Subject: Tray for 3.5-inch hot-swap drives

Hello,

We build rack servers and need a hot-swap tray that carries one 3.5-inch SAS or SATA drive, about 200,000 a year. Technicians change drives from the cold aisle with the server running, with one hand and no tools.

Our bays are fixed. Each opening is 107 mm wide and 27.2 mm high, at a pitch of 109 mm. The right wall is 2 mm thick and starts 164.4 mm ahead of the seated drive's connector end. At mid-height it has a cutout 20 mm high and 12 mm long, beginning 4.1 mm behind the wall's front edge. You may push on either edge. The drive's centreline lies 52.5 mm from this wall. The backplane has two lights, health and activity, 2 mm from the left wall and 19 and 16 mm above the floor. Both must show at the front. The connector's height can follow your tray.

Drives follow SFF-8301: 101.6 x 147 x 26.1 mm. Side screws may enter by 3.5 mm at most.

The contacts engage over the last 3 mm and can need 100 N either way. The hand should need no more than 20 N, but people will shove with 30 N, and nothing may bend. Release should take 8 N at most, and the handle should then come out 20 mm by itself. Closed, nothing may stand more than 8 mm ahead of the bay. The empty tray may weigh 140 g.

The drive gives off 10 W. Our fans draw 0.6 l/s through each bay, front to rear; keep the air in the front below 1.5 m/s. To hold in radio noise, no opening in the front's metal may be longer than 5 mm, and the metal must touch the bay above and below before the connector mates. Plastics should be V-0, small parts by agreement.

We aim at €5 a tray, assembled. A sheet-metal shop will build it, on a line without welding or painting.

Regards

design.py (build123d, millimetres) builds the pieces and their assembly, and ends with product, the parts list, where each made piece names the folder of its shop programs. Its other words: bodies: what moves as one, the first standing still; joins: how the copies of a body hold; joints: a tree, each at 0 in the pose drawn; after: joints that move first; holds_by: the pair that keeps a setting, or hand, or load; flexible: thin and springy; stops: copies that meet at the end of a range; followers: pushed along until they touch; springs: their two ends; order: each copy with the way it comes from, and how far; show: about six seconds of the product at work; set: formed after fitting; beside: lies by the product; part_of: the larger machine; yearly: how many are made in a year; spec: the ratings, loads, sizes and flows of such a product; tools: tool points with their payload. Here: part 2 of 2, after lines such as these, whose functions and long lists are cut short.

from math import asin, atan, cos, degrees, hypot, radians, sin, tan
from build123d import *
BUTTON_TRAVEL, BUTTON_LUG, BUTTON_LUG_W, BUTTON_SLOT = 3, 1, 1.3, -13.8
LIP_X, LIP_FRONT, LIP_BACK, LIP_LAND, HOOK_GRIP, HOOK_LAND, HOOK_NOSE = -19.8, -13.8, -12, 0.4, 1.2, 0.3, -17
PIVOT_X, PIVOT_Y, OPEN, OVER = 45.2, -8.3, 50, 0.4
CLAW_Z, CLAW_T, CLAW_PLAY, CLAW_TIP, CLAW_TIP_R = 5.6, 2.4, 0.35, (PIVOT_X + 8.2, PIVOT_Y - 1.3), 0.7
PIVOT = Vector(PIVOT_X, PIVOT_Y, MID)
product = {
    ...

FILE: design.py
    "order": [
        {"put": ["Cross member-1"]},
        {"put": ["Right rail-1"], "from": [1, 0, 0], "travel": 15},
        {"put": ["Rivet-1", "Rivet-2"], "from": [1, 0, 0], "travel": 6},
        {"group": "left side", "steps": [{"put": ["Left rail-1"]},
                                         {"put": ["Health light pipe-1", "Activity light pipe-1"], "from": [1, 0, 0], "travel": 10},
                                         {"put": ["Label-1"], "from": [1, 0, 0], "travel": 5}]},
        {"put": ["@left side"], "from": [-1, 0, 0], "travel": 15},
        {"put": ["Rivet-3", "Rivet-4", "Rivet-5"], "from": [0, 0, 1], "travel": 6},
        {"put": ["Rivet-6", "Rivet-7", "Rivet-8"], "from": [0, 0, -1], "travel": 6},
        {"put": ["EMI shield-1"], "path": [[0, 14, 0], [0, 0, 30]]},
        {"put": ["Vent wall-1"], "from": [0, -1, 0], "travel": 25},
        {"put": ["Front screw-3"], "from": [0, 1, 0], "travel": 12},
        {"group": "latch", "steps": [{"put": ["Button housing-1"]},
                                     {"put": ["Status face-1"], "from": [0, -1, 0], "travel": 5},
                                     {"put": ["Release button-1"], "from": [0, 1, 0], "travel": 22},
                                     {"put": ["Catch-1"], "from": [0, 1, 0], "travel": 18},
                                     {"put": ["Catch pin-1"], "from": [0, 0, 1], "travel": 25},
                                     {"put": ["Catch spring-1"], "from": [0, 1, 0], "travel": 10}]},
        {"put": ["@latch"], "from": [0, -1, 0], "travel": 20},
        {"put": ["Front screw-1", "Front screw-2"], "from": [0, 1, 0], "travel": 12},
        {"group": "handle", "steps": [{"put": ["Lever frame-1"]},
                                      {"put": ["Lever body-1"], "from": [sin(radians(OPEN)), -cos(radians(OPEN)), 0], "travel": 12},
                                      {"put": ["Pad screw-1"], "from": [sin(radians(OPEN)), -cos(radians(OPEN)), 0], "travel": 10}]},
        {"put": ["Lever spring-1"], "from": [0, -1, 0], "travel": 15},  # on a dummy pin, which the hinge pin pushes out
        {"put": ["@handle"], "from": [0, -1, 0], "travel": 20},
        {"put": ["Hinge pin-1"], "from": [0, 0, 1], "travel": 30},
        {"put": [f"Drive screw-{k}" for k in range(1, 5)], "from": [0, 0, 1], "travel": 10},
    ],
    "beside": [f"Drive screw-{k}" for k in range(1, 5)],
    "show": [{"move": {"lever": OPEN - 5}, "seconds": 1.5}, {"move": {"lever": OPEN + OVER}, "seconds": 0.8}, {"move": {"lever": OPEN}, "seconds": 1},
             {"move": {"button": BUTTON_TRAVEL}, "seconds": 0.9}, {"move": {"lever": 0}, "seconds": 1.2}, {"move": {"button": 0}, "seconds": 0.6}],
    "spec": {"mates": [["Right rail-1", "drive 3.5 bay"]],
             "swap": {"pull": [0, -1, 0], "grip": "Lever body-1", "release": "button", "tools": False},
             "air": {"in": [0, -1, 0], "watts": 10, "rise": 15},  # the drive's heat
             "work": [{"drive": "button", "by": "finger", "out": "catch", "travel": 12}],
             "loads": [{"on": "Lever frame-1", "newtons": 30, "way": [0, -1, 0], "at": PIVOT + Vector(LIP_X - PIVOT_X, LIP_FRONT - PIVOT_Y).rotate(Axis.Z, OPEN)},  # the hand's pull
                       {"on": "Lever frame-1", "newtons": 140, "way": [0, 1, 0], "at": PIVOT + Vector(CLAW_TIP[0] - PIVOT_X, CLAW_TIP[1] - PIVOT_Y, CLAW_Z + CLAW_T / 2).rotate(Axis.Z, OPEN)}],  # the bay on each claw, with 30 N on the lever
             "grams": 120},
}
